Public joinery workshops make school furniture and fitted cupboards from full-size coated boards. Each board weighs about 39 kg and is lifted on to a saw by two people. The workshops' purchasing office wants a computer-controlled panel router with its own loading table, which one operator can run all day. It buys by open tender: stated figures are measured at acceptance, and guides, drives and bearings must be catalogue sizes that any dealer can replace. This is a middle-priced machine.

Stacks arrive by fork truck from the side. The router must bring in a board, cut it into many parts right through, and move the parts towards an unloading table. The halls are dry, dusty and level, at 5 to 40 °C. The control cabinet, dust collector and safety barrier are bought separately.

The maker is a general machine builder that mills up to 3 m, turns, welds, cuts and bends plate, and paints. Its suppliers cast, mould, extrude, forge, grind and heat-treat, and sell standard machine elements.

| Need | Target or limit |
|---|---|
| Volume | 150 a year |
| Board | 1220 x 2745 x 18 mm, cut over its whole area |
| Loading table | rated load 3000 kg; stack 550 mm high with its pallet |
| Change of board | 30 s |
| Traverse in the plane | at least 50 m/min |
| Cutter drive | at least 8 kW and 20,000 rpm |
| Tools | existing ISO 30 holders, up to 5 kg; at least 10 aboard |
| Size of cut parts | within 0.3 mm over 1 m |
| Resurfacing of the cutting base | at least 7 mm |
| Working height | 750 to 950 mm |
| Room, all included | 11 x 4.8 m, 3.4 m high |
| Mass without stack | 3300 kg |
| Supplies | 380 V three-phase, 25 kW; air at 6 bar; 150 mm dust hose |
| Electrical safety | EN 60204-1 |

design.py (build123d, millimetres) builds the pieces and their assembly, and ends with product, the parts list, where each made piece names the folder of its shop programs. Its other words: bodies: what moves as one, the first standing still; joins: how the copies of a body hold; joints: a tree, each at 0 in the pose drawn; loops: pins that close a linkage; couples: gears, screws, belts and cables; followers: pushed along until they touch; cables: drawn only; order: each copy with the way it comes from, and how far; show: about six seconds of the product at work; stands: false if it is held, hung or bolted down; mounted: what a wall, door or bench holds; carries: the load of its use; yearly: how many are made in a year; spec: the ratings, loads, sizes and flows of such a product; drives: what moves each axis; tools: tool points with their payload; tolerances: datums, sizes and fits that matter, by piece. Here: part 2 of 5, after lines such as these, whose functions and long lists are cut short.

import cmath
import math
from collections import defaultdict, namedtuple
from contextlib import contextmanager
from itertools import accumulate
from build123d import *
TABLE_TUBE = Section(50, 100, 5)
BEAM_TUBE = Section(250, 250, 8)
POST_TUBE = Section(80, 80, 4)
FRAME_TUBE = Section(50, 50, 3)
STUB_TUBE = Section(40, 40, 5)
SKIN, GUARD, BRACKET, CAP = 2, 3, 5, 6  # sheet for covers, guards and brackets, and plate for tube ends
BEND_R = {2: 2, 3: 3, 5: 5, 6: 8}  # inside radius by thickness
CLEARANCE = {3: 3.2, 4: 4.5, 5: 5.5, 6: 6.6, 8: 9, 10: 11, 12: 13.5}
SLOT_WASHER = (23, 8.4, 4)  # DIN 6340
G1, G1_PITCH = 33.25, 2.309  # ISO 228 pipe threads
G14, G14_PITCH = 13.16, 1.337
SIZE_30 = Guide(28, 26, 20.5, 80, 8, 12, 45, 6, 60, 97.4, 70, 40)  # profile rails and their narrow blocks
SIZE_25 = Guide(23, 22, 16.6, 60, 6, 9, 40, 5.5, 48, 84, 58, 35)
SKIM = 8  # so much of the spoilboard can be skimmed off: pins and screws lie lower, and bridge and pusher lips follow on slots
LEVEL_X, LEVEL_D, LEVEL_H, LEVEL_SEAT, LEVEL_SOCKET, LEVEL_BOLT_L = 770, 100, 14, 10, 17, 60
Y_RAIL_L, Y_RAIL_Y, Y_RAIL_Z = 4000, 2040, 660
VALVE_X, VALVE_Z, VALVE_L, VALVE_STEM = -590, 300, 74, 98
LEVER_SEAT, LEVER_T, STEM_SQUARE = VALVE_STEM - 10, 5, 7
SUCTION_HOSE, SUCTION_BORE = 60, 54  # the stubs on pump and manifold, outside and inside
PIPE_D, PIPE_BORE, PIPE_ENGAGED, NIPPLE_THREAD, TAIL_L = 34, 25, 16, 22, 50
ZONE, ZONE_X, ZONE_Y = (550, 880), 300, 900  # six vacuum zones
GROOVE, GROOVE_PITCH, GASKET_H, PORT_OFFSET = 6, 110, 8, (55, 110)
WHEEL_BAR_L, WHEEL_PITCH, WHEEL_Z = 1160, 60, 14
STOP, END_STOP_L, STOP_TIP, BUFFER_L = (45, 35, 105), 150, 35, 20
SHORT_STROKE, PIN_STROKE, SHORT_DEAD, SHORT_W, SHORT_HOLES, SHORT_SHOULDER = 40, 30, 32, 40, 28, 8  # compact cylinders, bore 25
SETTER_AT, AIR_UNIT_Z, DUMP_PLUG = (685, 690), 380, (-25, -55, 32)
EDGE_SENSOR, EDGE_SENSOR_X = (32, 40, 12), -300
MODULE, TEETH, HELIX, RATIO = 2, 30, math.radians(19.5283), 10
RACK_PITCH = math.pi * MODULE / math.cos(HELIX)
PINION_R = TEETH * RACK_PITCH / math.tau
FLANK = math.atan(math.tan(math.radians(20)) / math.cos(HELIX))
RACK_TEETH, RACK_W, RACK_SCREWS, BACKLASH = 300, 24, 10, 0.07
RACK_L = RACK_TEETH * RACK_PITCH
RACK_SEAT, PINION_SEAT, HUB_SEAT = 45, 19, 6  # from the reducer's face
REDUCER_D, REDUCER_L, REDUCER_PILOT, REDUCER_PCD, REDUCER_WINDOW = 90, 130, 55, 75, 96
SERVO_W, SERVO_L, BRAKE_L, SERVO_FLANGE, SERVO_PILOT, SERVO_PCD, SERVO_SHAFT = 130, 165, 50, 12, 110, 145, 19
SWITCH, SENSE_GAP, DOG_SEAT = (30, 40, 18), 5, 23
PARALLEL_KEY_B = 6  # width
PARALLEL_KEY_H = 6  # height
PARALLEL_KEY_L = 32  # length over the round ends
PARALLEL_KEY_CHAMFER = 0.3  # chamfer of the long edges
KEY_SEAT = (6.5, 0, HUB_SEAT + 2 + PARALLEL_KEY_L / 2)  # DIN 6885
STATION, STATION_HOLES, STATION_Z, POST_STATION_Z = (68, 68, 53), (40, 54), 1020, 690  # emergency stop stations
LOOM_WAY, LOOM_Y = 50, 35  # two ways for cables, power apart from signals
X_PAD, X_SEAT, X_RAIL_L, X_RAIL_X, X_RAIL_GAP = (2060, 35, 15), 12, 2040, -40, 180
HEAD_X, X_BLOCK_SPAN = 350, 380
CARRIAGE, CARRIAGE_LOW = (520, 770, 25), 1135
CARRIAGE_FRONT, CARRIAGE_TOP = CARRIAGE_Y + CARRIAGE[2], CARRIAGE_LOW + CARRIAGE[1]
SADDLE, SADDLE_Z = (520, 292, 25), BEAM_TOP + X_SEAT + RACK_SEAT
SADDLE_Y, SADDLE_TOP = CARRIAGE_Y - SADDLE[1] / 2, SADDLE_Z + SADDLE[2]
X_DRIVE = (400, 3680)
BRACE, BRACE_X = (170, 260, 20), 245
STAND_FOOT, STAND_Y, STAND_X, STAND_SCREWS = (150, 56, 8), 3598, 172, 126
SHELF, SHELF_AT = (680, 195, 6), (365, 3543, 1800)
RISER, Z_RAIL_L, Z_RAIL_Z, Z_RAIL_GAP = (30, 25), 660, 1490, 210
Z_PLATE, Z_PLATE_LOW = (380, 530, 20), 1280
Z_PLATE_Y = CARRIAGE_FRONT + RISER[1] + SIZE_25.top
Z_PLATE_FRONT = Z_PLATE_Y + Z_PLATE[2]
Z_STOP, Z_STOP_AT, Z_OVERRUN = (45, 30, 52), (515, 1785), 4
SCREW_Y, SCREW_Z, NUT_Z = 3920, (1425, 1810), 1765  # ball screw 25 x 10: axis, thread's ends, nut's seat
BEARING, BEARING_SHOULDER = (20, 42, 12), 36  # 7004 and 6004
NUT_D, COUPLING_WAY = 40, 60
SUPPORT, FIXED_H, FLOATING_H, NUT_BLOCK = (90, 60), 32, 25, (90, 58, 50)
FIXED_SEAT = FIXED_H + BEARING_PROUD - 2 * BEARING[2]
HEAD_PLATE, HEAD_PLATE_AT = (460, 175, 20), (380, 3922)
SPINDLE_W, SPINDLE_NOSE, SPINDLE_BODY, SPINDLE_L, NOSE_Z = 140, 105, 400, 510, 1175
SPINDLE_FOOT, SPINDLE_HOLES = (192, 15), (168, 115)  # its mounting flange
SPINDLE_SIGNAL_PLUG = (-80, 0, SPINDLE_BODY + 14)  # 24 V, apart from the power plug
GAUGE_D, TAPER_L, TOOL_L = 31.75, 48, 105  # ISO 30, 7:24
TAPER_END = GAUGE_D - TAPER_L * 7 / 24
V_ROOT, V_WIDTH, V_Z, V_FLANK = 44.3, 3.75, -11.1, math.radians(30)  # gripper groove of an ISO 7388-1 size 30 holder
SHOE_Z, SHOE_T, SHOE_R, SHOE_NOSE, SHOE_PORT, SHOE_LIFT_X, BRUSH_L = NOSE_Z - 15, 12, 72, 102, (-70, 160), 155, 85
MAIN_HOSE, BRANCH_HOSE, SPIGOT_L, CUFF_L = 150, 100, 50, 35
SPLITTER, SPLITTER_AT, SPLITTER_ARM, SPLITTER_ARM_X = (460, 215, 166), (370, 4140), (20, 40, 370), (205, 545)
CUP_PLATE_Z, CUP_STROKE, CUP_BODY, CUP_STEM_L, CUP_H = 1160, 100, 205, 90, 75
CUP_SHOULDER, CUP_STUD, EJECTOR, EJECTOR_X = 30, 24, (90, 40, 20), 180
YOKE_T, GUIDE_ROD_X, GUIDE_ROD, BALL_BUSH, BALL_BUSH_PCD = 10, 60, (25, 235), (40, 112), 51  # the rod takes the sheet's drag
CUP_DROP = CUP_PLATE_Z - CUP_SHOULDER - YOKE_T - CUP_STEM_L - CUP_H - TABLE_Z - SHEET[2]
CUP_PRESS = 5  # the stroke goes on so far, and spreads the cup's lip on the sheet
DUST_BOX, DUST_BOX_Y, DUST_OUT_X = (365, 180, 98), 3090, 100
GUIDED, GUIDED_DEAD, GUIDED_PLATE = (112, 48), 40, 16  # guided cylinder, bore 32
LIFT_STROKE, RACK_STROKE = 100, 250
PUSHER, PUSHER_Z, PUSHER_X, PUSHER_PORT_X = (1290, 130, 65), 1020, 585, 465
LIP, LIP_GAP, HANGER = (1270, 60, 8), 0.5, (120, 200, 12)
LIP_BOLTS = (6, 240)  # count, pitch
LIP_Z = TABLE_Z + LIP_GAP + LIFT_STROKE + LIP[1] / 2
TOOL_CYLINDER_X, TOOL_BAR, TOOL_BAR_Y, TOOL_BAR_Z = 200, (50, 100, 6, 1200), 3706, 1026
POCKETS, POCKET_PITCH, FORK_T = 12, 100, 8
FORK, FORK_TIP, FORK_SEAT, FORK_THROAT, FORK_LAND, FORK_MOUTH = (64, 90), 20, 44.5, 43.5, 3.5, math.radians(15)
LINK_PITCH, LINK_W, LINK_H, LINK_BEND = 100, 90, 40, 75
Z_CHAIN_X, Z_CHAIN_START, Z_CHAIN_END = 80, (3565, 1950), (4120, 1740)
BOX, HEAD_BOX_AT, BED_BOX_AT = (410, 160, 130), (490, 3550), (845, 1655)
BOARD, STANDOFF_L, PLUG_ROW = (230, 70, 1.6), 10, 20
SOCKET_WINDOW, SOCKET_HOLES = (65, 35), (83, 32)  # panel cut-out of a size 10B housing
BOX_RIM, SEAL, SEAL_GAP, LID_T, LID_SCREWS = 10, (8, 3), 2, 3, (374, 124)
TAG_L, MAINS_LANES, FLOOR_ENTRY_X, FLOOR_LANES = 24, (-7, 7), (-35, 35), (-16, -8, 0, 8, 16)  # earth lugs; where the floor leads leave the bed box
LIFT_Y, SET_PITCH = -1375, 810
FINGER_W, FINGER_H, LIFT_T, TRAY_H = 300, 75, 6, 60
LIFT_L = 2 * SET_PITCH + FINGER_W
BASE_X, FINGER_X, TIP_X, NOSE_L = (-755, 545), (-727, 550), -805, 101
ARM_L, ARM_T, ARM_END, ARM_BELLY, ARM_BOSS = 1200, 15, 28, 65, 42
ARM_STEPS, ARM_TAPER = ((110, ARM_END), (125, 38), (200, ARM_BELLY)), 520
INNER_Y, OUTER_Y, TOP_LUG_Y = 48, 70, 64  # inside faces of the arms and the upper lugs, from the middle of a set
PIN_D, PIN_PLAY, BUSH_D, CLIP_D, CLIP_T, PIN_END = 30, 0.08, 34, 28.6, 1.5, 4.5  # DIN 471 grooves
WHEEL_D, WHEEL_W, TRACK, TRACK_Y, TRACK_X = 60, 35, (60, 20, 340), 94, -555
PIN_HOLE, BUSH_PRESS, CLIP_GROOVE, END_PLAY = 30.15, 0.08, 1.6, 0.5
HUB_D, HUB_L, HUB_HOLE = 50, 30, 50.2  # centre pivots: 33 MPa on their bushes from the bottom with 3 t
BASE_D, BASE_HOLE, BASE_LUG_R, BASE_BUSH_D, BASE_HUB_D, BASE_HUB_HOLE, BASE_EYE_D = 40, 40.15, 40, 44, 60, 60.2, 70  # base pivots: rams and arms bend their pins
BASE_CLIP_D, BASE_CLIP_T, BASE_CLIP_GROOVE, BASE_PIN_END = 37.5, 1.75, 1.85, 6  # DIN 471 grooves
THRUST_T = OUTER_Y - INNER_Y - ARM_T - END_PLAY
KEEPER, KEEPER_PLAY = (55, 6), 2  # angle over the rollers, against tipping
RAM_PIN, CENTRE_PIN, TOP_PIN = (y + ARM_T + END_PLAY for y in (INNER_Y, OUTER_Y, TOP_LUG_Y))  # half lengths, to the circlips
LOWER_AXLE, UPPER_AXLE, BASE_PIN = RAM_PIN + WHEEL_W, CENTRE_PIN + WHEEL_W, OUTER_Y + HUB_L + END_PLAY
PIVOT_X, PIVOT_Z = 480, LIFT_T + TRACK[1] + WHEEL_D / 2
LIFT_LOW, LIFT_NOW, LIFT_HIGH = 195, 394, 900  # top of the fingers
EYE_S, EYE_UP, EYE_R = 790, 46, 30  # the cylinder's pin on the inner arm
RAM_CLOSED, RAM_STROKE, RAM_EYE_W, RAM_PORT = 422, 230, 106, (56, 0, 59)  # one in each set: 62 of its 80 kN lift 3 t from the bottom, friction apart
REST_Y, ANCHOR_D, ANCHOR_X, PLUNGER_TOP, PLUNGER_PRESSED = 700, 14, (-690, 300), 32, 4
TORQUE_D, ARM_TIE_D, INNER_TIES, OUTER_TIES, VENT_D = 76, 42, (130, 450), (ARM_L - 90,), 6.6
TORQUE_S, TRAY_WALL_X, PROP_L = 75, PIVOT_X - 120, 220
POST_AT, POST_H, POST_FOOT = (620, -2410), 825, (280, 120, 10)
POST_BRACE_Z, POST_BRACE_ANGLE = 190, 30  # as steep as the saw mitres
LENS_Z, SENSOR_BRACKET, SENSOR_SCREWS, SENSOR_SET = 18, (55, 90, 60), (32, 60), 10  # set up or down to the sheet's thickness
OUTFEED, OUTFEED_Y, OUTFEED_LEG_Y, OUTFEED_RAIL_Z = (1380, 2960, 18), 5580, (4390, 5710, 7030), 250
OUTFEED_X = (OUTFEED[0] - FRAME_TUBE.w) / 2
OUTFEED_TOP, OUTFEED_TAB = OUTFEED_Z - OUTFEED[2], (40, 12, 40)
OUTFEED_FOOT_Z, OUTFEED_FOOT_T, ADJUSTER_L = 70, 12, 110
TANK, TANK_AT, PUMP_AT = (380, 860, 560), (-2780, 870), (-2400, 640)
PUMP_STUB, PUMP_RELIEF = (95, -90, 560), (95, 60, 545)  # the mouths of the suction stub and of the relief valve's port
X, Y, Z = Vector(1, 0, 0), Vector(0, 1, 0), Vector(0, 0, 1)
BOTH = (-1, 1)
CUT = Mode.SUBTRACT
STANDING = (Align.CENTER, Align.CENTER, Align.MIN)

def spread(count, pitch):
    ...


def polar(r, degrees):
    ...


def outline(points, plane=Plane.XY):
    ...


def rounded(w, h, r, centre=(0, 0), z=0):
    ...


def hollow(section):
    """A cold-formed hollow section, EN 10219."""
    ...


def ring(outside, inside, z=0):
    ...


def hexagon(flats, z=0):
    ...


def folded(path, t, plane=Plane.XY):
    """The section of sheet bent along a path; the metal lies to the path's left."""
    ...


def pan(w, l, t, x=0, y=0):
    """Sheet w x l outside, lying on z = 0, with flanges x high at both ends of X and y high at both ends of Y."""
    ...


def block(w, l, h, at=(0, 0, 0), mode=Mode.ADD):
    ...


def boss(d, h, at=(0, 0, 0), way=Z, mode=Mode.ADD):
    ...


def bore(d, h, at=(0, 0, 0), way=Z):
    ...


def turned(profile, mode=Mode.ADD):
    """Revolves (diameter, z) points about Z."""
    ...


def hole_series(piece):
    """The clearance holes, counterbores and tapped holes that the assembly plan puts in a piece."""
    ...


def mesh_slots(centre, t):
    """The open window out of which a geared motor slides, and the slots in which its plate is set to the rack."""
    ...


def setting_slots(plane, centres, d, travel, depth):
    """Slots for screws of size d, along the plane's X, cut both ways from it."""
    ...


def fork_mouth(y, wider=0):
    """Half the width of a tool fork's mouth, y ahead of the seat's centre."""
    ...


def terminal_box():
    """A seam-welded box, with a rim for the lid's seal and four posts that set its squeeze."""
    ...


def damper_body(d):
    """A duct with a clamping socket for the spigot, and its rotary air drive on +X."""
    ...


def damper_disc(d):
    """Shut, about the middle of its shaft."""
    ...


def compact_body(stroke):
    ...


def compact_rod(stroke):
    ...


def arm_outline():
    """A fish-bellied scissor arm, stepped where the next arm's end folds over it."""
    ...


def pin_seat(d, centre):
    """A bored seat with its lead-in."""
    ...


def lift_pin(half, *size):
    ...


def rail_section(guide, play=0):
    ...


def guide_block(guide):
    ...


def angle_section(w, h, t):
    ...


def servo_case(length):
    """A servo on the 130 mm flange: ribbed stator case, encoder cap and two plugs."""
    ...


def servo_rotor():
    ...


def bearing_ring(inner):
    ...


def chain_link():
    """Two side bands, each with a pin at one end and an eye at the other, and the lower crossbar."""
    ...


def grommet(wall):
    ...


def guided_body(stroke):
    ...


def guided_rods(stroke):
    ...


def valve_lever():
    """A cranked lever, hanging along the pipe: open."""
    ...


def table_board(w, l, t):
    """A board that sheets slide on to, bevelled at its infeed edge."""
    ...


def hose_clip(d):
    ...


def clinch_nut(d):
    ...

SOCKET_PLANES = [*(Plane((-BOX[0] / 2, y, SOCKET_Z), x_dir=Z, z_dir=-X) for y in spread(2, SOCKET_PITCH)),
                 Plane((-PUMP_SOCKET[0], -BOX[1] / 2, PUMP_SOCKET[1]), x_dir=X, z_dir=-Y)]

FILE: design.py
def make_cup_stem():
    with BuildPart() as piece:
        turned([(0, 0), (28, 0), (30, 1), (30, CUP_STEM_L - 1), (28, CUP_STEM_L), (0, CUP_STEM_L)])
        hole_series("Cup stem")
    return piece.part


def make_cup_yoke():
    with BuildPart() as piece:
        extrude(rounded(GUIDE_ROD_X + 44, 44, 10, (GUIDE_ROD_X / 2, 0)), YOKE_T)
        hole_series("Cup yoke")
    return piece.part


def make_dust_box():
    with BuildPart() as piece:
        pan(DUST_BOX[0], DUST_BOX[1], SKIN, y=DUST_BOX[2] - SKIN)
        hole_series("Dust box")
    return piece.part


def make_dust_box_top():
    with BuildPart() as piece:
        pan(DUST_BOX[0] + 2 * SKIN, DUST_BOX[1], SKIN, x=DUST_BOX[2] + SKIN)
        hole_series("Dust box top")
    return piece.part


def make_main_spigot():
    with BuildPart() as piece:
        extrude(ring(MAIN_HOSE, MAIN_HOSE - 4), SPIGOT_L)
    return piece.part


def make_branch_spigot():
    with BuildPart() as piece:
        extrude(ring(BRANCH_HOSE, BRANCH_HOSE - 4), SPIGOT_L)
    return piece.part


def make_pusher_hanger():
    with BuildPart() as piece:
        extrude(rounded(*HANGER[:2], 6), HANGER[2])
        hole_series("Pusher hanger")
    return piece.part


def make_pusher():
    with BuildPart() as piece:
        pan(*PUSHER[:2], GUARD, PUSHER[2], PUSHER[2])
        setting_slots(Plane.ZX, [(PUSHER_Z - LIP_Z + SKIM / 2, x) for x in spread(*LIP_BOLTS)], 5, SKIM, PUSHER[1])
        hole_series("Pusher")
    return piece.part


def make_pusher_lip():
    with BuildPart() as piece:
        extrude(rounded(*LIP[:2], 6), LIP[2])
        hole_series("Pusher lip")
    return piece.part


def make_tool_bar():
    with BuildPart() as piece:
        extrude(angle_section(*TOOL_BAR[:3]), TOOL_BAR[3], dir=Z)
        hole_series("Tool bar")
    return piece.part


def make_tool_fork():
    with BuildPart() as piece:
        extrude(rounded(*FORK, 3, (0, FORK_TIP - FORK[1] / 2)), FORK_T)  # its rib snaps into the V groove of an ISO 30 holder
        flank = (FORK_T - FORK_LAND) / 2
        rib = [(flank / math.tan(V_FLANK), 0), (0, flank), (0, FORK_T - flank), (flank / math.tan(V_FLANK), FORK_T)]
        turned([(0, 0), *((FORK_SEAT + 2 * back, z) for back, z in rib), (0, FORK_T)], CUT)
        loft([outline([(s * fork_mouth(y, back), y) for s, y in ((-1, 0), (1, 0), (1, FORK_TIP + 1), (-1, FORK_TIP + 1))], Plane.XY.offset(z))
              for back, z in rib], ruled=True, mode=CUT)
        hole_series("Tool fork")
    return piece.part


# ================================================================ head
def make_carriage_plate():
    with BuildPart() as piece:
        block(*CARRIAGE)
        hole_series("Carriage plate")
    return piece.part


def make_saddle():
    with BuildPart() as piece:
        block(*SADDLE)
        mesh_slots((X_DRIVE[0] - HEAD_X, X_DRIVE[1] - SADDLE_Y), SADDLE[2])
        hole_series("Saddle")
    return piece.part


def make_saddle_brace():
    with BuildPart() as piece:
        extrude(outline([(0, 0), (BRACE[0], 0), (BRACE[0], 35), (35, BRACE[1]), (0, BRACE[1])]), BRACE[2], dir=Z)
        hole_series("Saddle brace")
    return piece.part


def make_rail_riser():
    with BuildPart() as piece:
        block(Z_RAIL_L, *RISER)
        hole_series("Rail riser")
    return piece.part


def make_fixed_bearing_block():
    with BuildPart() as piece:
        block(*SUPPORT, FIXED_H, (0, CARRIAGE_FRONT + SUPPORT[1] / 2 - SCREW_Y, 0))
        turned([(0, 0), (BEARING_SHOULDER, 0), (BEARING_SHOULDER, FIXED_SEAT), (BEARING[1], FIXED_SEAT), (BEARING[1], FIXED_H - 0.5), (BEARING[1] + 1, FIXED_H), (0, FIXED_H)], CUT)
        hole_series("Fixed bearing block")
    return piece.part


def make_bearing_cap():
    with BuildPart() as piece:
        extrude(rounded(70, 52, 4), CAP)
        bore(BEARING_SHOULDER, CAP)
        hole_series("Bearing cap")
    return piece.part


def make_floating_bearing_block():
    with BuildPart() as piece:
        block(*SUPPORT, FLOATING_H, (0, CARRIAGE_FRONT + SUPPORT[1] / 2 - SCREW_Y, 0))
        seat = FLOATING_H - BEARING[2] - 1
        turned([(0, 0), (BEARING_SHOULDER, 0), (BEARING_SHOULDER, seat), (BEARING[1], seat), (BEARING[1], FLOATING_H - 0.5), (BEARING[1] + 1, FLOATING_H), (0, FLOATING_H)], CUT)
        hole_series("Floating bearing block")
    return piece.part


def make_nut_housing():
    with BuildPart() as piece:
        block(*NUT_BLOCK, (0, Z_PLATE_Y - NUT_BLOCK[1] / 2 - SCREW_Y, 0))
        turned([(0, 0), (NUT_D, 0), (NUT_D, NUT_BLOCK[2] - 0.5), (NUT_D + 1, NUT_BLOCK[2]), (0, NUT_BLOCK[2])], CUT)
        hole_series("Nut housing")
    return piece.part


def make_head_plate():
    with BuildPart() as piece:
        t = HEAD_PLATE[2]
        block(*HEAD_PLATE, (HEAD_PLATE_AT[0] - HEAD_X, HEAD_PLATE_AT[1] - SCREW_Y, 0))
        turned([(0, 0), (COUPLING_WAY, 0), (COUPLING_WAY, t - 4), (SERVO_PILOT, t - 4), (SERVO_PILOT, t - 0.5), (SERVO_PILOT + 1, t), (0, t)], CUT)
        hole_series("Head plate")
    return piece.part


def make_z_plate():
    with BuildPart() as piece:
        block(*Z_PLATE)
        hole_series("Z plate")
    return piece.part


def make_z_stop():
    with BuildPart() as piece:
        block(*Z_STOP)
        hole_series("Z stop")
    return piece.part


def make_dust_shoe():
    with BuildPart() as piece:
        with BuildSketch():
            SlotCenterPoint((SHOE_PORT[0] / 2, SHOE_PORT[1] / 2), SHOE_PORT, 2 * SHOE_R)
            with Locations(((SHOE_LIFT_X + GUIDED[0] / 2) / 2, -42)):
                RectangleRounded(SHOE_LIFT_X + GUIDED[0] / 2, 52, 8)
            fillet([v for v in vertices() if v.X > 5 and v.Y < 0 and abs(math.hypot(v.X, v.Y) - SHOE_R) < 0.01], 12)
            Circle(SHOE_NOSE / 2, mode=CUT)
        extrude(amount=SHOE_T)
        bore(BRANCH_HOSE - 6, SHOE_T, (*SHOE_PORT, 0))
        hole_series("Dust shoe")
    return piece.part


def make_shoe_spigot():
    with BuildPart() as piece:
        extrude(ring(BRANCH_HOSE, BRANCH_HOSE - 8), SPIGOT_L)
    return piece.part


def make_stand_foot():
    with BuildPart() as piece:
        extrude(rounded(*STAND_FOOT[:2], 4), STAND_FOOT[2])
        hole_series("Stand foot")
    return piece.part


def make_stand_post():
    with BuildPart() as piece:
        extrude(hollow(TABLE_TUBE), SHELF_AT[2] - SHELF[2] - SADDLE_TOP - STAND_FOOT[2])
    return piece.part


def make_shelf():
    with BuildPart() as piece:
        extrude(rounded(*SHELF[:2], 6), SHELF[2])
        hole_series("Shelf")
    return piece.part


def make_z_chain_stand():
    with BuildPart() as piece:
        extrude(folded([(0, Z_CHAIN_START[1] + 80 - SHELF_AT[2]), (0, 0), (50, 0)], BRACKET), 200, dir=Z)
        hole_series("Z chain stand")
    return piece.part


def make_z_chain_bracket():
    with BuildPart() as piece:
        reach = Z_CHAIN_END[0] - LINK_H / 2 - BRACKET - Z_PLATE_FRONT
        extrude(folded([(-110, reach), (0, reach), (0, 0), (75, 0)], BRACKET), 120, dir=Z)
        hole_series("Z chain bracket")
    return piece.part


def make_splitter_arm():
    with BuildPart() as piece:
        block(*SPLITTER_ARM)
        hole_series("Splitter arm")
    return piece.part


def make_splitter():
    with BuildPart() as piece:
        pan(SPLITTER[0], SPLITTER[1], SKIN, y=SPLITTER[2] - SKIN)
        hole_series("Splitter")
    return piece.part


def make_splitter_front():
    with BuildPart() as piece:
        pan(SPLITTER[0] + 2 * SKIN, SPLITTER[1], SKIN, x=SPLITTER[2] + SKIN)
    return piece.part


# ================================================================ lift
def make_base_tray():
    with BuildPart() as piece:
        walled = TRAY_WALL_X - BASE_X[0]  # the sides stop short of the torque tubes
        pan(walled, FINGER_W, LIFT_T, y=TRAY_H)
        tail = BASE_X[1] - BASE_X[0] - walled
        block(tail, FINGER_W - 2 * (BEND_R[LIFT_T] + 2 * LIFT_T), LIFT_T, ((walled + tail) / 2, 0, 0))
        for x in ANCHOR_X:  # for floor anchors
            bore(ANCHOR_D, LIFT_T, (x - BASE_X[0] - walled / 2, 0, 0))
        hole_series("Base tray")
    return piece.part


def make_base_front():
    with BuildPart() as piece:
        extrude(hollow(FRAME_TUBE), LIFT_L)
    return piece.part


def make_base_back():
    with BuildPart() as piece:
        block(10, TRAY_H, LIFT_L)
    return piece.part


def make_rest_post():
    with BuildPart() as piece:
        extrude(hollow(FRAME_TUBE), LIFT_LOW - POST_TUBE.h)  # the lowered spine lies on it
    return piece.part


def make_switch_guard():
    with BuildPart() as piece:
        extrude(rounded(150, 108, 4), CAP)
        hole_series("Switch guard")
    return piece.part


def make_track():
    with BuildPart() as piece:
        block(*TRACK)
    return piece.part


def make_roller_keeper():
    with BuildPart() as piece:
        extrude(angle_section(KEEPER[0], *KEEPER), TRACK[2], dir=Z)
        hole_series("Roller keeper")
    return piece.part


def make_pivot_lug():
    with BuildPart() as piece:
        with BuildSketch():
            Circle(34)
            Polygon((-34, 0), (-45, LIFT_T - PIVOT_Z), (45, LIFT_T - PIVOT_Z), (34, 0), align=None)
        extrude(amount=ARM_T)
        pin_seat(PIN_HOLE, (0, 0))
    return piece.part


def make_base_lug():
    with BuildPart() as piece:
        with BuildSketch():
            Circle(BASE_LUG_R)
            Polygon((-BASE_LUG_R, 0), (-45, LIFT_T - PIVOT_Z), (45, LIFT_T - PIVOT_Z), (BASE_LUG_R, 0), align=None)
        extrude(amount=ARM_T)
        pin_seat(BASE_HOLE, (0, 0))
    return piece.part


def make_inner_arm():
    with BuildPart() as piece:
        with BuildSketch():
            add(arm_outline())
            with Locations((EYE_S, EYE_UP)):
                Circle(EYE_R)
        extrude(amount=ARM_T)
        for along, d in ((0, BUSH_D), (ARM_L / 2, HUB_HOLE), (ARM_L, BUSH_D)):
            pin_seat(d, (along, 0))
        pin_seat(PIN_HOLE, (EYE_S, EYE_UP))
        hole_series("Inner arm")
    return piece.part


def make_outer_arm():
    with BuildPart() as piece:
        with BuildSketch():
            add(arm_outline())
            SlotCenterPoint((TORQUE_S / 2, 0), (TORQUE_S, 0), 2 * ARM_BOSS)
            # The torque tube's boss runs out into the belly, with no neck between them.
            Polygon((TORQUE_S, -ARM_BOSS), (ARM_TAPER, -ARM_BELLY), ARM_STEPS[-1], (TORQUE_S, ARM_BOSS), align=None)
        extrude(amount=ARM_T)
        for along, d in ((0, BASE_HUB_HOLE), (ARM_L / 2, PIN_HOLE), (ARM_L, BUSH_D)):
            pin_seat(d, (along, 0))
        hole_series("Outer arm")
    return piece.part


def make_inner_tie():
    with BuildPart() as piece:
        extrude(ring(ARM_TIE_D, ARM_TIE_D - 10), 2 * INNER_Y)
    return piece.part


def make_outer_tie():
    with BuildPart() as piece:
        extrude(ring(ARM_TIE_D, ARM_TIE_D - 10), 2 * OUTER_Y)
    return piece.part


def make_torque_tube():
    with BuildPart() as piece:
        extrude(ring(TORQUE_D, TORQUE_D - 16), SET_PITCH - 2 * (OUTER_Y + ARM_T))
    return piece.part


def make_arm_hub():
    with BuildPart() as piece:
        extrude(ring(HUB_D, BUSH_D), HUB_L)  # bored in line after welding
        chamfer(piece.edges().group_by(Axis.Z)[-1].sort_by(SortBy.LENGTH)[0], 0.5)
    return piece.part


def make_base_hub():
    with BuildPart() as piece:
        extrude(ring(BASE_HUB_D, BASE_BUSH_D), HUB_L)  # bored in line after welding
        chamfer(piece.edges().group_by(Axis.Z)[-1].sort_by(SortBy.LENGTH)[0], 0.5)
    return piece.part


def make_service_prop():
    with BuildPart() as piece:
        block(STUB_TUBE.w, STUB_TUBE.h, PROP_L)  # laid on a track ahead of the roller, it keeps the lift 800 high
    return piece.part


def make_base_pin():
    with BuildPart() as piece:
        lift_pin(BASE_PIN, BASE_D, BASE_CLIP_D, BASE_CLIP_GROOVE, BASE_PIN_END)
    return piece.part


def make_thrust_washer():
    with BuildPart() as piece:
        extrude(ring(56, PIN_D + END_PLAY), THRUST_T)
    return piece.part


def make_centre_pin():
    with BuildPart() as piece:
        lift_pin(CENTRE_PIN)
    return piece.part


def make_top_pin():
    with BuildPart() as piece:
        lift_pin(TOP_PIN)
    return piece.part


def make_ram_pin():
    with BuildPart() as piece:
        lift_pin(RAM_PIN)
    return piece.part


def make_lower_axle():
    with BuildPart() as piece:
        lift_pin(LOWER_AXLE)
    return piece.part


def make_upper_axle():
    with BuildPart() as piece:
        lift_pin(UPPER_AXLE)
    return piece.part


def make_lift_roller():
    with BuildPart() as piece:
        extrude(ring(WHEEL_D, BUSH_D), WHEEL_W)
        chamfer(piece.edges().filter_by(GeomType.CIRCLE).group_by(SortBy.RADIUS)[-1], 1)
    return piece.part


def make_finger():
    with BuildPart() as piece:
        length, bend = FINGER_X[1] - FINGER_X[0], BEND_R[LIFT_T] + LIFT_T
        pan(length, FINGER_W, LIFT_T, y=FINGER_H)
        root, run = -length / 2, FINGER_X[0] - TIP_X
        cheek = [(root, bend + 2), (root - run * (bend + 2) / FINGER_H, bend + 2), (root - run, FINGER_H), (root, FINGER_H)]
        for side in BOTH:
            extrude(outline(cheek, Plane.XZ.offset(side * FINGER_W / 2)), LIFT_T, dir=Y * side)
        with BuildSketch(Plane((PIVOT_X - sum(FINGER_X) / 2, -FINGER_W / 2, FINGER_H), x_dir=Z, z_dir=Y)):  # the top pin goes in here
            SlotCenterToCenter(2 * (FINGER_H - PIVOT_Z), PIN_D + 2)
        extrude(amount=LIFT_T, mode=CUT)
        hole_series("Finger")
    return piece.part


def make_finger_nose():
    with BuildPart() as piece:
        block(NOSE_L, FINGER_W, LIFT_T)
    return piece.part


def make_spine():
    with BuildPart() as piece:
        extrude(hollow(POST_TUBE), LIFT_L)
    return piece.part


def make_spine_cap():
    with BuildPart() as piece:
        extrude(rounded(POST_TUBE.w, POST_TUBE.h, 2 * POST_TUBE.wall), CAP)
    return piece.part


def make_post():
    with BuildPart() as piece:
        extrude(hollow(POST_TUBE), POST_H)
        hole_series("Post")
    return piece.part


def make_post_foot():
    with BuildPart() as piece:
        extrude(rounded(*POST_FOOT[:2], 8), POST_FOOT[2])
        with Locations(*[(POST_FOOT[0] / 2 - 30, s * 35) for s in BOTH]):  # for floor anchors
            Cylinder(ANCHOR_D / 2, POST_FOOT[2], align=STANDING, mode=CUT)
    return piece.part


def make_post_brace():
    with BuildPart() as piece:
        length, half = POST_BRACE_Z / math.cos(math.radians(POST_BRACE_ANGLE)), FRAME_TUBE.w / 2
        low, high = (half * math.tan(math.radians(a)) for a in (POST_BRACE_ANGLE, 90 - POST_BRACE_ANGLE))
        extrude(hollow(FRAME_TUBE), 2 * length, both=True)
        extrude(outline([(-half, low), (half, -low), (half, length + high), (-half, length - high)], Plane.XZ), half, both=True, mode=Mode.INTERSECT)
    return piece.part


def make_post_cap():
    with BuildPart() as piece:
        extrude(rounded(POST_TUBE.w, POST_TUBE.h, 2 * POST_TUBE.wall), CAP)
    return piece.part


def make_sensor_bracket():
    with BuildPart() as piece:
        reach, drop, width = SENSOR_BRACKET
        extrude(folded([(reach, 0), (0, 0), (0, -drop)], BRACKET), width / 2, both=True)
        setting_slots(Plane.YZ, [(-SENSOR_SCREWS[1], z) for z in spread(2, SENSOR_SCREWS[0])], 5, 2 * SENSOR_SET, BRACKET)
        hole_series("Sensor bracket")
    return piece.part


# ================================================================ outfeed table
def make_outfeed_leg():
    with BuildPart() as piece:
        extrude(hollow(FRAME_TUBE), OUTFEED_TOP - FRAME_TUBE.h - OUTFEED_FOOT_Z - OUTFEED_FOOT_T)
    return piece.part


def make_outfeed_foot():
    with BuildPart() as piece:
        extrude(rounded(FRAME_TUBE.w + 10, FRAME_TUBE.h + 10, 8), OUTFEED_FOOT_T)
        hole_series("Outfeed foot")
    return piece.part


def make_outfeed_side():
    with BuildPart() as piece:
        extrude(hollow(FRAME_TUBE), OUTFEED[1])
    return piece.part


def make_outfeed_rail():
    with BuildPart() as piece:
        extrude(hollow(FRAME_TUBE), OUTFEED_LEG_Y[1] - OUTFEED_LEG_Y[0] - FRAME_TUBE.w)
    return piece.part


def make_outfeed_tie():
    with BuildPart() as piece:
        extrude(hollow(FRAME_TUBE), 2 * OUTFEED_X - FRAME_TUBE.w)
    return piece.part


def make_outfeed_tab():
    with BuildPart() as piece:
        block(*OUTFEED_TAB)
        hole_series("Outfeed tab")
    return piece.part


def make_outfeed_top():
    with BuildPart() as piece:
        table_board(*OUTFEED)
        hole_series("Outfeed top")
    return piece.part


# ================================================================ bought: guides and drives
def make_y_rail():
    with BuildPart() as piece:
        extrude(rail_section(SIZE_30), Y_RAIL_L / 2, both=True)
        hole_series("Y rail")
    return piece.part


def make_x_rail():
    with BuildPart() as piece:
        extrude(rail_section(SIZE_25), X_RAIL_L / 2, both=True)
        hole_series("X rail")
    return piece.part


def make_z_rail():
    with BuildPart() as piece:
        extrude(rail_section(SIZE_25), Z_RAIL_L / 2, both=True)
        hole_series("Z rail")
    return piece.part


def make_y_block():
    with BuildPart() as piece:
        guide_block(SIZE_30)
        hole_series("Y block")
    return piece.part


def make_x_block():
    with BuildPart() as piece:
        guide_block(SIZE_25)
        hole_series("X block")
    return piece.part


def make_z_block():
    with BuildPart() as piece:
        guide_block(SIZE_25)
        hole_series("Z block")
    return piece.part


def make_rack():
    with BuildPart() as piece:
        half = lambda y: (RACK_PITCH / 2 - BACKLASH) / 2 + y * math.tan(FLANK)
        tooth = [(-half(1.25 * MODULE), 1.25 * MODULE), (-half(-MODULE), -MODULE), (half(-MODULE), -MODULE), (half(1.25 * MODULE), 1.25 * MODULE)]
        teeth = [((k + 0.5) * RACK_PITCH + x, y) for k in range(RACK_TEETH) for x, y in tooth]
        back = [(RACK_L - 0.1, 1.25 * MODULE), (RACK_L - 0.1, RACK_W - MODULE), (0.1, RACK_W - MODULE), (0.1, 1.25 * MODULE)]
        extrude(outline(teeth + back), RACK_W / math.cos(HELIX), dir=(math.sin(HELIX), 0, math.cos(HELIX)))
        hole_series("Rack")
    return piece.part


def make_pinion():
    with BuildPart() as piece:
        base = PINION_R * math.cos(FLANK)
        involute = lambda r: math.degrees(math.tan(math.acos(min(base / r, 1))) - math.acos(min(base / r, 1)))
        flank = [(r, 90 / TEETH + involute(PINION_R) - involute(r)) for r in (PINION_R - 1.25 * MODULE, PINION_R, PINION_R + MODULE)]
        with BuildSketch(mode=Mode.PRIVATE) as wheel:
            with BuildLine():
                for turn in range(0, 360, 360 // TEETH):
                    rise, fall = ([polar(r, turn + side * a) for r, a in flank] for side in BOTH)
                    ThreePointArc(*rise)
                    Line(rise[2], fall[2])
                    ThreePointArc(*fall)
                    Line(fall[0], polar(flank[0][0], turn + 360 / TEETH - flank[0][1]))
            make_face()
        add(Solid.extrude_linear_with_rotation(wheel.sketch.face(), (0, 0, 0), (0, 0, RACK_W), -math.degrees(RACK_W * math.tan(HELIX) / PINION_R)))
        hub = PINION_SEAT - HUB_SEAT
        boss(40, hub, (0, 0, -hub))
        bore(20, RACK_W + hub, (0, 0, -hub))
        block(12.8, PARALLEL_KEY_B, RACK_W + hub, (6.4, 0, -hub), CUT)  # DIN 6885 keyway
    return piece.part


def make_key():
    with BuildPart() as piece:
        with BuildSketch():
            SlotOverall(PARALLEL_KEY_L, PARALLEL_KEY_B)
        extrude(amount=PARALLEL_KEY_H)
        chamfer(piece.faces().sort_by(Axis.Z)[0].edges() + piece.faces().sort_by(Axis.Z)[-1].edges(), PARALLEL_KEY_CHAMFER)
    return piece.part


def make_pinion_washer():
    with BuildPart() as piece:
        extrude(ring(28, CLEARANCE[6]), 2)
    return piece.part


def make_reducer():
    with BuildPart() as piece:
        turned([(0, 4), (REDUCER_PILOT - 0.04, 4), (REDUCER_PILOT - 0.04, 0), (REDUCER_D, 0), (REDUCER_D, -55), (REDUCER_D - 4, -58), (REDUCER_D - 4, -85), (0, -85)])
        extrude(rounded(SERVO_W, SERVO_W, 10, z=-REDUCER_L), 45)
        turned([(0, 4), (28.1, 4), (28.1, -19.9), (61, -19.9), (61, -60.1), (34.1, -60.1), (34.1, -69.9), (45, -69.9), (45, -80.1), (36, -80.1),
                (36, 4 - REDUCER_L), (SERVO_PILOT, 4 - REDUCER_L), (SERVO_PILOT, -REDUCER_L), (0, -REDUCER_L)], CUT)
        hole_series("Reducer")
    return piece.part


def make_reducer_output():
    with BuildPart() as piece:
        end = PINION_SEAT + RACK_W - 1
        turned([(0, -39.9), (12.1, -39.9), (12.1, -60), (60, -60), (60, -20), (28, -20), (28, HUB_SEAT), (19.99, HUB_SEAT), (19.99, end - 0.5), (19, end), (0, end)])
        with BuildSketch(Plane(KEY_SEAT, x_dir=Z, z_dir=X)):
            SlotOverall(PARALLEL_KEY_L, PARALLEL_KEY_B)
        extrude(amount=PARALLEL_KEY_H, mode=CUT)
        hole_series("Reducer output")
    return piece.part


def make_reducer_input():
    with BuildPart() as piece:
        turned([(0, -40), (12, -40), (12, -60.1), (34, -60.1), (34, -70), (44, -70), (44, -80), (34, -80), (34, -122), (SERVO_SHAFT, -122), (SERVO_SHAFT, -88), (0, -88)])
    return piece.part


def make_servo():
    with BuildPart() as piece:
        servo_case(SERVO_L)
        hole_series("Servo")
    return piece.part


def make_servo_rotor():
    with BuildPart() as piece:
        servo_rotor()
    return piece.part


def make_brake_servo():
    with BuildPart() as piece:
        servo_case(SERVO_L + BRAKE_L)
        hole_series("Brake servo")
    return piece.part


def make_brake_servo_rotor():
    with BuildPart() as piece:
        servo_rotor()
    return piece.part


def make_ball_screw():
    with BuildPart() as piece:
        top = SCREW_Z[1] - SCREW_Z[0]
        turned([(0, -16), (19, -16), (20.01, -15.5), (20.01, 0), (25, 0), (25, top), (20, top), (20, top + 38), (17, top + 38), (17, top + 68), (0, top + 68)])
    return piece.part

def make_ball_nut():
    with BuildPart() as piece:
        turned([(25.1, 12), (62, 12), (62, 0), (39.97, 0), (39.97, -73), (25.1, -73)])
        Box(70, 48, 200, mode=Mode.INTERSECT)
        hole_series("Ball nut")
    return piece.part


def make_thrust_bearing_inner():
    with BuildPart() as piece:
        bearing_ring(inner=True)
    return piece.part


def make_thrust_bearing_outer():
    with BuildPart() as piece:
        bearing_ring(inner=False)
    return piece.part


def make_tail_bearing_inner():
    with BuildPart() as piece:
        bearing_ring(inner=True)
    return piece.part


def make_tail_bearing_outer():
    with BuildPart() as piece:
        bearing_ring(inner=False)
    return piece.part


def make_lock_nut():
    with BuildPart() as piece:
        turned([(20, 0), (27, 0), (32, 3), (32, 10), (20, 10)])
        with PolarLocations(16, 4):
            Box(4, 4, 30, mode=CUT)
    return piece.part


def make_coupling():
    with BuildPart() as piece:
        turned([(17, 0), (40, 0), (40, 22), (32, 22), (32, 33), (40, 33), (40, 55), (SERVO_SHAFT, 55), (SERVO_SHAFT, 27), (17, 27)])
    return piece.part


def make_spindle():
    with BuildPart() as piece:
        extrude(rounded(SPINDLE_W, SPINDLE_W, 8, z=SPINDLE_NOSE), SPINDLE_BODY - SPINDLE_NOSE)
        with PolarLocations(SPINDLE_W / 2, 3, angular_range=270), GridLocations(1, 16, 1, 6):  # cooling ribs
            block(6, 6, 200, (0, 0, SPINDLE_NOSE + 45), CUT)
        block(*SPINDLE_FOOT, SPINDLE_BODY - SPINDLE_NOSE, (0, (SPINDLE_FOOT[1] - SPINDLE_W) / 2, SPINDLE_NOSE))
        turned([(0, 6), (84, 6), (100, 20), (100, SPINDLE_NOSE), (0, SPINDLE_NOSE)])
        turned([(0, SPINDLE_BODY), (110, SPINDLE_BODY), (110, 465), (126, 465), (126, SPINDLE_L - 6), (114, SPINDLE_L), (0, SPINDLE_L)])  # release cylinder, fan
        block(60, 30, 40, (0, SPINDLE_W / 2 + 15, SPINDLE_BODY - 40))  # power plug
        boss(18, 30, SPINDLE_SIGNAL_PLUG, X)
        turned([(0, 0), (55.1, 0), (55.1, 119.9), (71, 119.9), (71, 330.1), (40.1, 330.1), (40.1, 391), (0, 391)], CUT)
        hole_series("Spindle")
    return piece.part


def make_spindle_shaft():
    with BuildPart() as piece:
        turned([(GAUGE_D, 0), (55, 0), (55, 120), (70, 120), (70, 330), (40, 330), (40, 390), (0, 390), (0, 76), (TAPER_END, 76), (TAPER_END, TAPER_L)])
    return piece.part


def make_tool_holder():
    with BuildPart() as piece:
        root, rim = V_WIDTH / 2, V_WIDTH / 2 + (50 - V_ROOT) / 2 * math.tan(V_FLANK)
        turned([(0, 72), (12, 72), (12, 66), (8, 64), (8, TAPER_L), (TAPER_END, TAPER_L), (GAUGE_D, 0), (GAUGE_D, -3.2), (50, -3.2),
                (50, V_Z + rim), (V_ROOT, V_Z + root), (V_ROOT, V_Z - root), (50, V_Z - rim), (50, -19.1), (40, -19.1),
                (40, -38), (50, -38), (50, -56), (42, -60), (12.7, -60), (12.7, -TOOL_L), (0, -TOOL_L)])
    return piece.part


def make_brush():
    with BuildPart() as piece:
        with BuildSketch():
            SlotCenterPoint((SHOE_PORT[0] / 2, SHOE_PORT[1] / 2), SHOE_PORT, 2 * SHOE_R - 4)
            offset(amount=-6, mode=CUT)
        extrude(amount=BRUSH_L)
    return piece.part


def make_buffer():
    with BuildPart() as piece:
        turned([(0, -20), (8, -20), (8, 0), (30, 0), (30, BUFFER_L - 3), (24, BUFFER_L), (0, BUFFER_L)])
    return piece.part


def make_chain_link():
    with BuildPart() as piece:
        chain_link()
        block(24, LINK_W - 12, 3, (LINK_PITCH / 2, 0, LINK_H / 2 - 3))
    return piece.part


def make_chain_end():
    with BuildPart() as piece:
        chain_link()
        for y in spread(4, 12):  # the cables are tied to this comb
            block(48, 6, 3, (LINK_PITCH / 2, y, -LINK_H / 2))
        hole_series("Chain end")
    return piece.part


# ================================================================ bought: air, vacuum and oil
def make_guided_cylinder():
    with BuildPart() as piece:
        guided_body(LIFT_STROKE)
        hole_series("Guided cylinder")
    return piece.part


def make_guided_cylinder_rods():
    with BuildPart() as piece:
        guided_rods(LIFT_STROKE)
        hole_series("Guided cylinder rods")
    return piece.part


def make_rack_cylinder():
    with BuildPart() as piece:
        guided_body(RACK_STROKE)
        hole_series("Rack cylinder")
    return piece.part


def make_rack_cylinder_rods():
    with BuildPart() as piece:
        guided_rods(RACK_STROKE)
        hole_series("Rack cylinder rods")
    return piece.part


def make_cup_cylinder():
    with BuildPart() as piece:
        extrude(rounded(50, 50, 12), CUP_BODY)
        for z in (0, CUP_BODY - 33):
            extrude(rounded(54, 54, 4, z=z), 33)
        boss(35, 21, way=-Z)
        turned([(0, -21), (16.1, -21), (16.1, 40), (40.1, 40), (40.1, 160), (16.1, 160), (16.1, CUP_BODY), (0, CUP_BODY)], CUT)
        hole_series("Cup cylinder")
    return piece.part


def make_cup_cylinder_rod():
    with BuildPart() as piece:
        knob = CUP_BODY + CUP_STROKE + 50
        turned([(0, -CUP_SHOULDER - CUP_STUD), (12, -CUP_SHOULDER - CUP_STUD), (12, -CUP_SHOULDER), (16, -CUP_SHOULDER), (16, 140), (40, 140),
                (40, 160), (16, 160), (16, knob), (32, knob), (32, knob + 80), (18, knob + 100), (0, knob + 100)])
        extrude(hexagon(24, CUP_BODY + CUP_DROP + CUP_PRESS), 16)  # locked nuts set the stroke to the sheet
    return piece.part


def make_guide_rod():
    with BuildPart() as piece:
        boss(*GUIDE_ROD)
        chamfer(piece.edges().filter_by(GeomType.CIRCLE), 1)
        hole_series("Guide rod")
    return piece.part


def make_ball_bush():
    with BuildPart() as piece:
        extrude(rounded(50, 50, 6), 8)
        boss(*BALL_BUSH)
        bore(GUIDE_ROD[0] + 0.04, BALL_BUSH[1])
        hole_series("Ball bush")
    return piece.part


def make_suction_cup():
    with BuildPart() as piece:
        turned([(6, 9.5), (G14, 9.5), (G14, 0), (40, 0), (44, -18), (140, 3 - CUP_H), (140, -CUP_H), (130, -CUP_H), (36, -24), (6, -24)])
    return piece.part


def make_short_cylinder():
    with BuildPart() as piece:
        compact_body(SHORT_STROKE)
        hole_series("Short cylinder")
    return piece.part


def make_short_cylinder_rod():
    with BuildPart() as piece:
        compact_rod(SHORT_STROKE)
    return piece.part


def make_pin_cylinder():
    with BuildPart() as piece:
        compact_body(PIN_STROKE)
        hole_series("Pin cylinder")
    return piece.part


def make_pin_cylinder_rod():
    with BuildPart() as piece:
        compact_rod(PIN_STROKE)
    return piece.part


def make_main_damper():
    with BuildPart() as piece:
        damper_body(MAIN_HOSE)
    return piece.part


def make_main_damper_disc():
    with BuildPart() as piece:
        damper_disc(MAIN_HOSE)
    return piece.part


def make_branch_damper():
    with BuildPart() as piece:
        damper_body(BRANCH_HOSE)
    return piece.part


def make_branch_damper_disc():
    with BuildPart() as piece:
        damper_disc(BRANCH_HOSE)
    return piece.part


def make_ball_valve():
    with BuildPart() as piece:
        extrude(hexagon(40, -VALVE_L / 2), VALVE_L)
        boss(50, 38, (0, 0, -19))
        boss(30, VALVE_STEM - 20, way=-X)
        boss(64, 8, (28 - VALVE_STEM - 8, 0, 0), -X)
        for side in BOTH:
            bore(G1, PIPE_ENGAGED, (0, 0, side * VALVE_L / 2), Z * -side)
        bore(25, VALVE_L, (0, 0, -VALVE_L / 2))
        Sphere(18.6, mode=CUT)
        bore(12.1, VALVE_STEM, way=-X)
    return piece.part


def make_valve_ball():
    with BuildPart() as piece:
        Sphere(18.5)
        boss(12, LEVER_SEAT, way=-X)
        block(2 * LEVER_T - 1, STEM_SQUARE, STEM_SQUARE, (-LEVER_SEAT, 0, -STEM_SQUARE / 2))
        bore(25, 40, (0, 0, -20))
        hole_series("Valve ball")
    return piece.part


def make_valve_lever():
    with BuildPart() as piece:
        valve_lever()
    return piece.part


def make_blue_valve_lever():
    with BuildPart() as piece:
        valve_lever()
    return piece.part


def make_hose_tail():
    with BuildPart() as piece:
        turned([(0, -PIPE_ENGAGED), (G1, -PIPE_ENGAGED), (G1, 0), (32, 0), (32, TAIL_L - 4), (30, TAIL_L), (0, TAIL_L)])
        extrude(hexagon(38), 10)
        bore(PIPE_BORE, TAIL_L + PIPE_ENGAGED, (0, 0, -PIPE_ENGAGED))
    return piece.part


def make_relief_valve():
    with BuildPart() as piece:
        turned([(20, 0), (20, -PIPE_ENGAGED), (G1, -PIPE_ENGAGED), (G1, 0), (36, 0), (36, 42), (16, 46), (16, 56), (0, 56), (0, 0)])
        extrude(hexagon(38), 10)
    return piece.part


def make_vent_filter():
    with BuildPart() as piece:
        turned([(PIPE_BORE, 0), (PIPE_BORE, -PIPE_ENGAGED), (G1, -PIPE_ENGAGED), (G1, 0), (34, 0), (34, 10), (26, 50), (0, 50), (0, 0)])
        extrude(hexagon(38), 10)
    return piece.part


def make_ejector():
    with BuildPart() as piece:
        block(*EJECTOR)
        boss(16, 30, (25, EJECTOR[1] / 2, EJECTOR[2] / 2), Y)  # silencer
        hole_series("Ejector")
    return piece.part


def make_air_unit():
    with BuildPart() as piece:
        block(130, 50, 4)
        block(100, 50, 56, (0, 0, 4))
        boss(42, 100, (25, -25, 32), -Y)  # filter bowl
        boss(36, 50, (25, 25, 32), Y)  # regulator
        boss(30, 22, (-25, 25, 32), Y)  # shut-off
        boss(30, 30, DUMP_PLUG, Y)  # the dump valve's coil
        boss(40, 18, (25, 0, 60))  # gauge
        boss(12, 30, (-50, 0, 32), -X)  # plug for the shop's air line
        hole_series("Air unit")
    return piece.part


def make_push_in_fitting():
    with BuildPart() as piece:
        turned([(6, -8), (G14, -8), (G14, 0), (15, 0), (15, 20), (6, 20)])
        extrude(hexagon(17), 7)
        bore(6, 7)
    return piece.part


def make_vacuum_gauge():
    with BuildPart() as piece:
        turned([(0, -50), (G14, -50), (G14, -25), (100, -25), (100, 0), (132, 0), (132, 3), (104, 3), (102, 16), (94, 16), (94, 13), (0, 13)])
        block(3, 42, 1, (0, 16, 13))
        hole_series("Vacuum gauge")
    return piece.part


def make_zone_gasket():
    with BuildPart() as piece:
        extrude(rounded(ZONE[0] + GROOVE, ZONE[1] + GROOVE, GROOVE / 2), GASKET_H)
        block(ZONE[0] - GROOVE, ZONE[1] - GROOVE, GASKET_H, mode=CUT)
    return piece.part


def make_air_valve_block():
    with BuildPart() as piece:
        block(190, 64, 20)
        with GridLocations(28, 1, 5, 1):
            block(24, 60, 32, (0, 0, 20))
            block(20, 26, 14, (0, 15, 52))
        hole_series("Air valve block")
    return piece.part


def make_oiler():
    with BuildPart() as piece:
        block(180, 176, 4)
        extrude(rounded(180, 130, 12, z=4), 130)
        extrude(rounded(190, 140, 8, z=134), 30)
        block(90, 110, 70, (-40, 0, 164))
        boss(56, 110, (45, 0, 164))
        boss(40, 40, (45, 0, 274))
        hole_series("Oiler")
    return piece.part


def make_lift_cylinder():
    with BuildPart() as piece:
        boss(BASE_EYE_D, RAM_EYE_W, (0, -RAM_EYE_W / 2, 0), Y)
        turned([(0, 20), (50, 20), (50, 34), (92, 40), (92, RAM_CLOSED - 72), (70, RAM_CLOSED - 72), (70, RAM_CLOSED - 42), (0, RAM_CLOSED - 42)])
        boss(22, 24, (44, 0, 75), X)  # elbow with its hose-burst valve
        boss(18, 16, RAM_PORT)
        turned([(0, 60), (80.1, 60), (80.1, 100 + RAM_STROKE), (45.1, 100 + RAM_STROKE), (45.1, RAM_CLOSED), (0, RAM_CLOSED)], CUT)
        bore(BASE_D, RAM_EYE_W, (0, -RAM_EYE_W / 2, 0), Y)
    return piece.part


def make_lift_cylinder_rod():
    with BuildPart() as piece:
        boss(60, 2 * INNER_Y - 1, (0, 0.5 - INNER_Y, 0), Y)
        turned([(0, -20), (45, -20), (45, 100 - RAM_CLOSED), (80, 100 - RAM_CLOSED), (80, 60 - RAM_CLOSED), (0, 60 - RAM_CLOSED)])
        bore(PIN_D, 2 * INNER_Y, (0, -INNER_Y, 0), Y)
    return piece.part


def make_power_pack():
    with BuildPart() as piece:
        extrude(rounded(300, 420, 12), 260)
        block(320, 440, 8, (0, 0, 260))
        with Locations((0, 90, 268)):
            Cylinder(100, 16, align=STANDING)
            Cylinder(85, 300, align=STANDING)
            with PolarLocations(88, 20):
                Box(16, 4, 230, align=STANDING)
        block(100, 110, 90, (0, -120, 268))  # valve block
        boss(40, 70, (0, -120, 358))
    return piece.part


def make_pump_tank():
    with BuildPart() as piece:
        extrude(rounded(*TANK[:2], 8, z=30), TANK[2])
        with GridLocations(TANK[0] - 80, 1, 2, 1):
            Box(50, TANK[1] - 60, 30, align=STANDING)
        drain = Vector(TANK[0] / 2, 30 - TANK[1] / 2, 55)  # drain cock
        boss(22, 110, drain, X)
        boss(34, 60, drain + X * 35, X)
        boss(22, 50, drain + X * 65)
    return piece.part


def make_tank_lid():
    with BuildPart() as piece:
        block(TANK[0] + 40, TANK[1] + 20, 18)
        block(18, TANK[1] / 2, 70, (-TANK[0] / 2 - 11, TANK[1] / 4 + 10, -70))  # cleat
    return piece.part


def make_tank_hatch():
    with BuildPart() as piece:
        extrude(rounded(210, 270, 6), 6)
    return piece.part


def make_vacuum_pump():
    with BuildPart() as piece:
        block(300, 760, 40, (0, 240, 0))
        block(220, 200, 80, (0, 0, 40))
        block(220, 260, 100, (0, 400, 40))
        for d, y, length in ((300, -110, 220), (340, -125, 22), (340, 90, 22), (120, -150, 30), (170, 110, 110), (260, 220, 330), (276, 550, 90)):
            boss(d, length, (0, y, 240), Y)
        with Locations(Plane((0, -125, 240), z_dir=-Y)), PolarLocations(150, 8):
            Cylinder(11, 12, align=STANDING)
        with Locations(Plane((0, 240, 240), z_dir=Y)), PolarLocations(132, 24):
            Box(16, 5, 300, align=STANDING)
        for side in BOTH:  # discharge and suction branches
            boss(90, 190, (side * 95, 0, 280))
            boss(160, 18, (side * 95, 0, 470))
        boss(60, 80, (-95, 0, 488))
        boss(56, 95, (-95, 0, 535), -X)
        boss(80, 110, (95, 0, 488))  # filter and check valve
        boss(SUCTION_HOSE, -PUMP_STUB[1], PUMP_STUB, Y)
        boss(46, PUMP_RELIEF[1], PUMP_RELIEF, -Y)
        bore(G1, PIPE_ENGAGED + 2, PUMP_RELIEF, -Y)
        for x, z in ((-90, 270), (90, 255), (-85, 165), (0, 135), (85, 165)):  # screw plugs in the end cover
            boss(40, 6, (x, -125, z), -Y)
            with BuildSketch(Plane((x, -131, z), z_dir=-Y)):
                RegularPolygon(11, 6)
            extrude(amount=10)
    return piece.part


# ================================================================ bought: electrics
def make_home_switch():
    with BuildPart() as piece:
        block(*SWITCH)
        hole_series("Home switch")
    return piece.part


def make_sheet_sensor():
    with BuildPart() as piece:
        block(30, 50, 26)
        boss(14, 4, (-15, 0, LENS_Z), -X)
        hole_series("Sheet sensor")
    return piece.part


def make_edge_sensor():
    with BuildPart() as piece:
        block(*EDGE_SENSOR)
        boss(12, 1, (0, -8, EDGE_SENSOR[2]))
        hole_series("Edge sensor")
    return piece.part


def make_limit_switch():
    with BuildPart() as piece:
        block(30, 40, 20)
        bore(10.1, 18, (0, 2, 10), Y)
        hole_series("Limit switch")
    return piece.part


def make_limit_switch_plunger():
    with BuildPart() as piece:
        boss(10, 24, (0, PLUNGER_TOP, 10), -Y)
    return piece.part


def make_tool_setter():
    with BuildPart() as piece:
        extrude(rounded(30, 76, 6), 6)
        turned([(0, 6), (28, 6), (28, 34), (20, 36), (20, 41), (30, 41), (30, 46), (0, 46)])
        hole_series("Tool setter")
    return piece.part


def make_push_button():
    with BuildPart() as piece:
        turned([(0, -20), (22, -20), (22, 0), (29.5, 0), (29.5, 9), (27, 11), (22.5, 11), (22.5, 12), (0, 13)])
    return piece.part


def make_stop_button():
    with BuildPart() as piece:
        turned([(0, -20), (22, -20), (22, 0), (29.5, 0), (29.5, 9), (20, 11), (20, 18), (40, 18), (40, 25), (30, 30), (0, 31)])
    return piece.part


def make_stop_station():
    with BuildPart() as piece:
        extrude(rounded(*STATION[:2], 5), STATION[2])
        boss(20, 18, (0, -STATION[1] / 2, 14), -Y)  # gland
        boss(29.5, 11, (0, 0, STATION[2]))
        hole_series("Stop station")
    return piece.part


def make_stop_station_head():
    with BuildPart() as piece:
        turned([(0, 11), (20, 11), (20, 24), (40, 24), (40, 33), (30, 38), (0, 39)])
    return piece.part


def make_contact_block():
    with BuildPart() as piece:
        block(30, 40, 48, (0, 0, -48))
        bore(22, 18, way=-Z)
    return piece.part


def make_cabinet_socket():
    with BuildPart() as piece:
        extrude(rounded(96, 44, 4), 5)
        extrude(rounded(72, 36, 4, z=5), 24)
        block(62, 26, 18, (0, 0, 11), CUT)
        block(SOCKET_WINDOW[0] - 3, SOCKET_WINDOW[1] - 1, 20, (0, 0, -20))
        hole_series("Cabinet socket")
    return piece.part


def make_bed_box():
    with BuildPart() as piece:
        terminal_box()
        with BuildSketch(*SOCKET_PLANES):
            Rectangle(*SOCKET_WINDOW)
        extrude(amount=-SKIN, mode=CUT)
        hole_series("Bed box")
    return piece.part


def make_head_box():
    with BuildPart() as piece:
        terminal_box()
        hole_series("Head box")
    return piece.part


def make_box_lid():
    with BuildPart() as piece:
        extrude(rounded(BOX[0] + 6, BOX[1] + 6, 7, z=-14), 14 + LID_T)
        extrude(rounded(BOX[0] + 1, BOX[1] + 1, 4.5), -14, mode=CUT)
        hole_series("Box lid")
    return piece.part


def make_lid_seal():
    with BuildPart() as piece:
        extrude(rounded(*BOX[:2], 2 * SKIN), SEAL[1])
        block(BOX[0] - 2 * SEAL[0], BOX[1] - 2 * SEAL[0], SEAL[1], mode=CUT)
    return piece.part


def make_power_grommet():
    with BuildPart() as piece:
        grommet(SKIN)
        hole_series("Power grommet")
    return piece.part


def make_signal_grommet():
    with BuildPart() as piece:
        grommet(SKIN)
        hole_series("Signal grommet")
    return piece.part


def make_floor_grommet():
    with BuildPart() as piece:
        grommet(SKIN)
        hole_series("Floor grommet")
    return piece.part


def make_mains_grommet():
    with BuildPart() as piece:
        grommet(SKIN)
        hole_series("Mains grommet")
    return piece.part


def make_trunk_grommet():
    with BuildPart() as piece:
        grommet(SKIN)
        hole_series("Trunk grommet")
    return piece.part


def make_spindle_grommet():
    with BuildPart() as piece:
        grommet(SKIN)
        hole_series("Spindle grommet")
    return piece.part


def make_head_grommet():
    with BuildPart() as piece:
        grommet(SKIN)
        hole_series("Head grommet")
    return piece.part


def make_beam_grommet():
    with BuildPart() as piece:
        grommet(BEAM_TUBE.wall)
        bore(LOOM_WAY - 4, BEAM_TUBE.wall + 4, (0, 0, -2))
    return piece.part


def make_earth_tag():
    with BuildPart() as piece:
        boss(11, 1.5)
        block(12, 6, 1.5, (8, 0, 0))
        block(12, 6, 6, (TAG_L - 6, 0, 0))  # crimp
        bore(5.3, 1.5)
    return piece.part


def make_standoff():
    with BuildPart() as piece:
        extrude(ring(4.2, 3), STANDOFF_L)
        hole_series("Standoff")
    return piece.part


# ================================================================ bought: hardware
def make_levelling_bolt():
    with BuildPart() as piece:
        boss(16, LEVEL_BOLT_L, way=-Z)
        extrude(hexagon(24), 10)
    return piece.part


def make_levelling_nut():
    with BuildPart() as piece:
        extrude(hexagon(24), 14.8)
        bore(16, 14.8)
    return piece.part


def make_levelling_foot():
    with BuildPart() as piece:
        turned([(0, 0), (80, 0), (80, 6), (30, 18), (16, 18), (16, ADJUSTER_L), (0, ADJUSTER_L)])
        extrude(hexagon(19, 18), 10)
    return piece.part


def make_shoulder_screw():
    with BuildPart() as piece:
        turned([(0, -13), (8, -13), (8, 0), (10, 0), (10, 40), (16, 40), (16, 47), (0, 47)])
        extrude(hexagon(5, 43), 4, mode=CUT)
    return piece.part


def make_wheel_bar():
    with BuildPart() as piece:
        block(WHEEL_BAR_L + 80, 40, 2)
        with GridLocations(WHEEL_BAR_L + 10, 1, 2, 1):
            Box(10, 40, 22, align=STANDING)
        with GridLocations(1, 38, 1, 2):
            Box(WHEEL_BAR_L, 2, 18, align=STANDING)
        bore(8.1, WHEEL_BAR_L + 12.4, (-WHEEL_BAR_L / 2 - 6.2, 0, WHEEL_Z), X)
        hole_series("Wheel bar")
    return piece.part


def make_wheel_bar_wheels():
    with BuildPart() as piece:
        boss(8, WHEEL_BAR_L + 12, (-WHEEL_BAR_L / 2 - 6, 0, WHEEL_Z), X)
        with Locations((0, 0, WHEEL_Z)), GridLocations(WHEEL_PITCH, 1, WHEEL_BAR_L // WHEEL_PITCH, 1):
            Cylinder(11.5, 25, rotation=(0, 90, 0))
    return piece.part


def make_clinch_nut_m4():
    with BuildPart() as piece:
        clinch_nut(4)
    return piece.part


def make_clinch_nut_m5():
    with BuildPart() as piece:
        clinch_nut(5)
    return piece.part


def make_stop_nut():
    with BuildPart() as piece:
        extrude(hexagon(8), 4.7)
        turned([(0, 4.7), (7.5, 4.7), (6.4, 6.2), (0, 6.2)])
        bore(5, 6.2)
    return piece.part


def make_slot_washer():
    with BuildPart() as piece:
        extrude(ring(*SLOT_WASHER[:2]), SLOT_WASHER[2])
    return piece.part


def make_main_hose_clip():
    with BuildPart() as piece:
        hose_clip(MAIN_HOSE)
    return piece.part


def make_branch_hose_clip():
    with BuildPart() as piece:
        hose_clip(BRANCH_HOSE)
    return piece.part
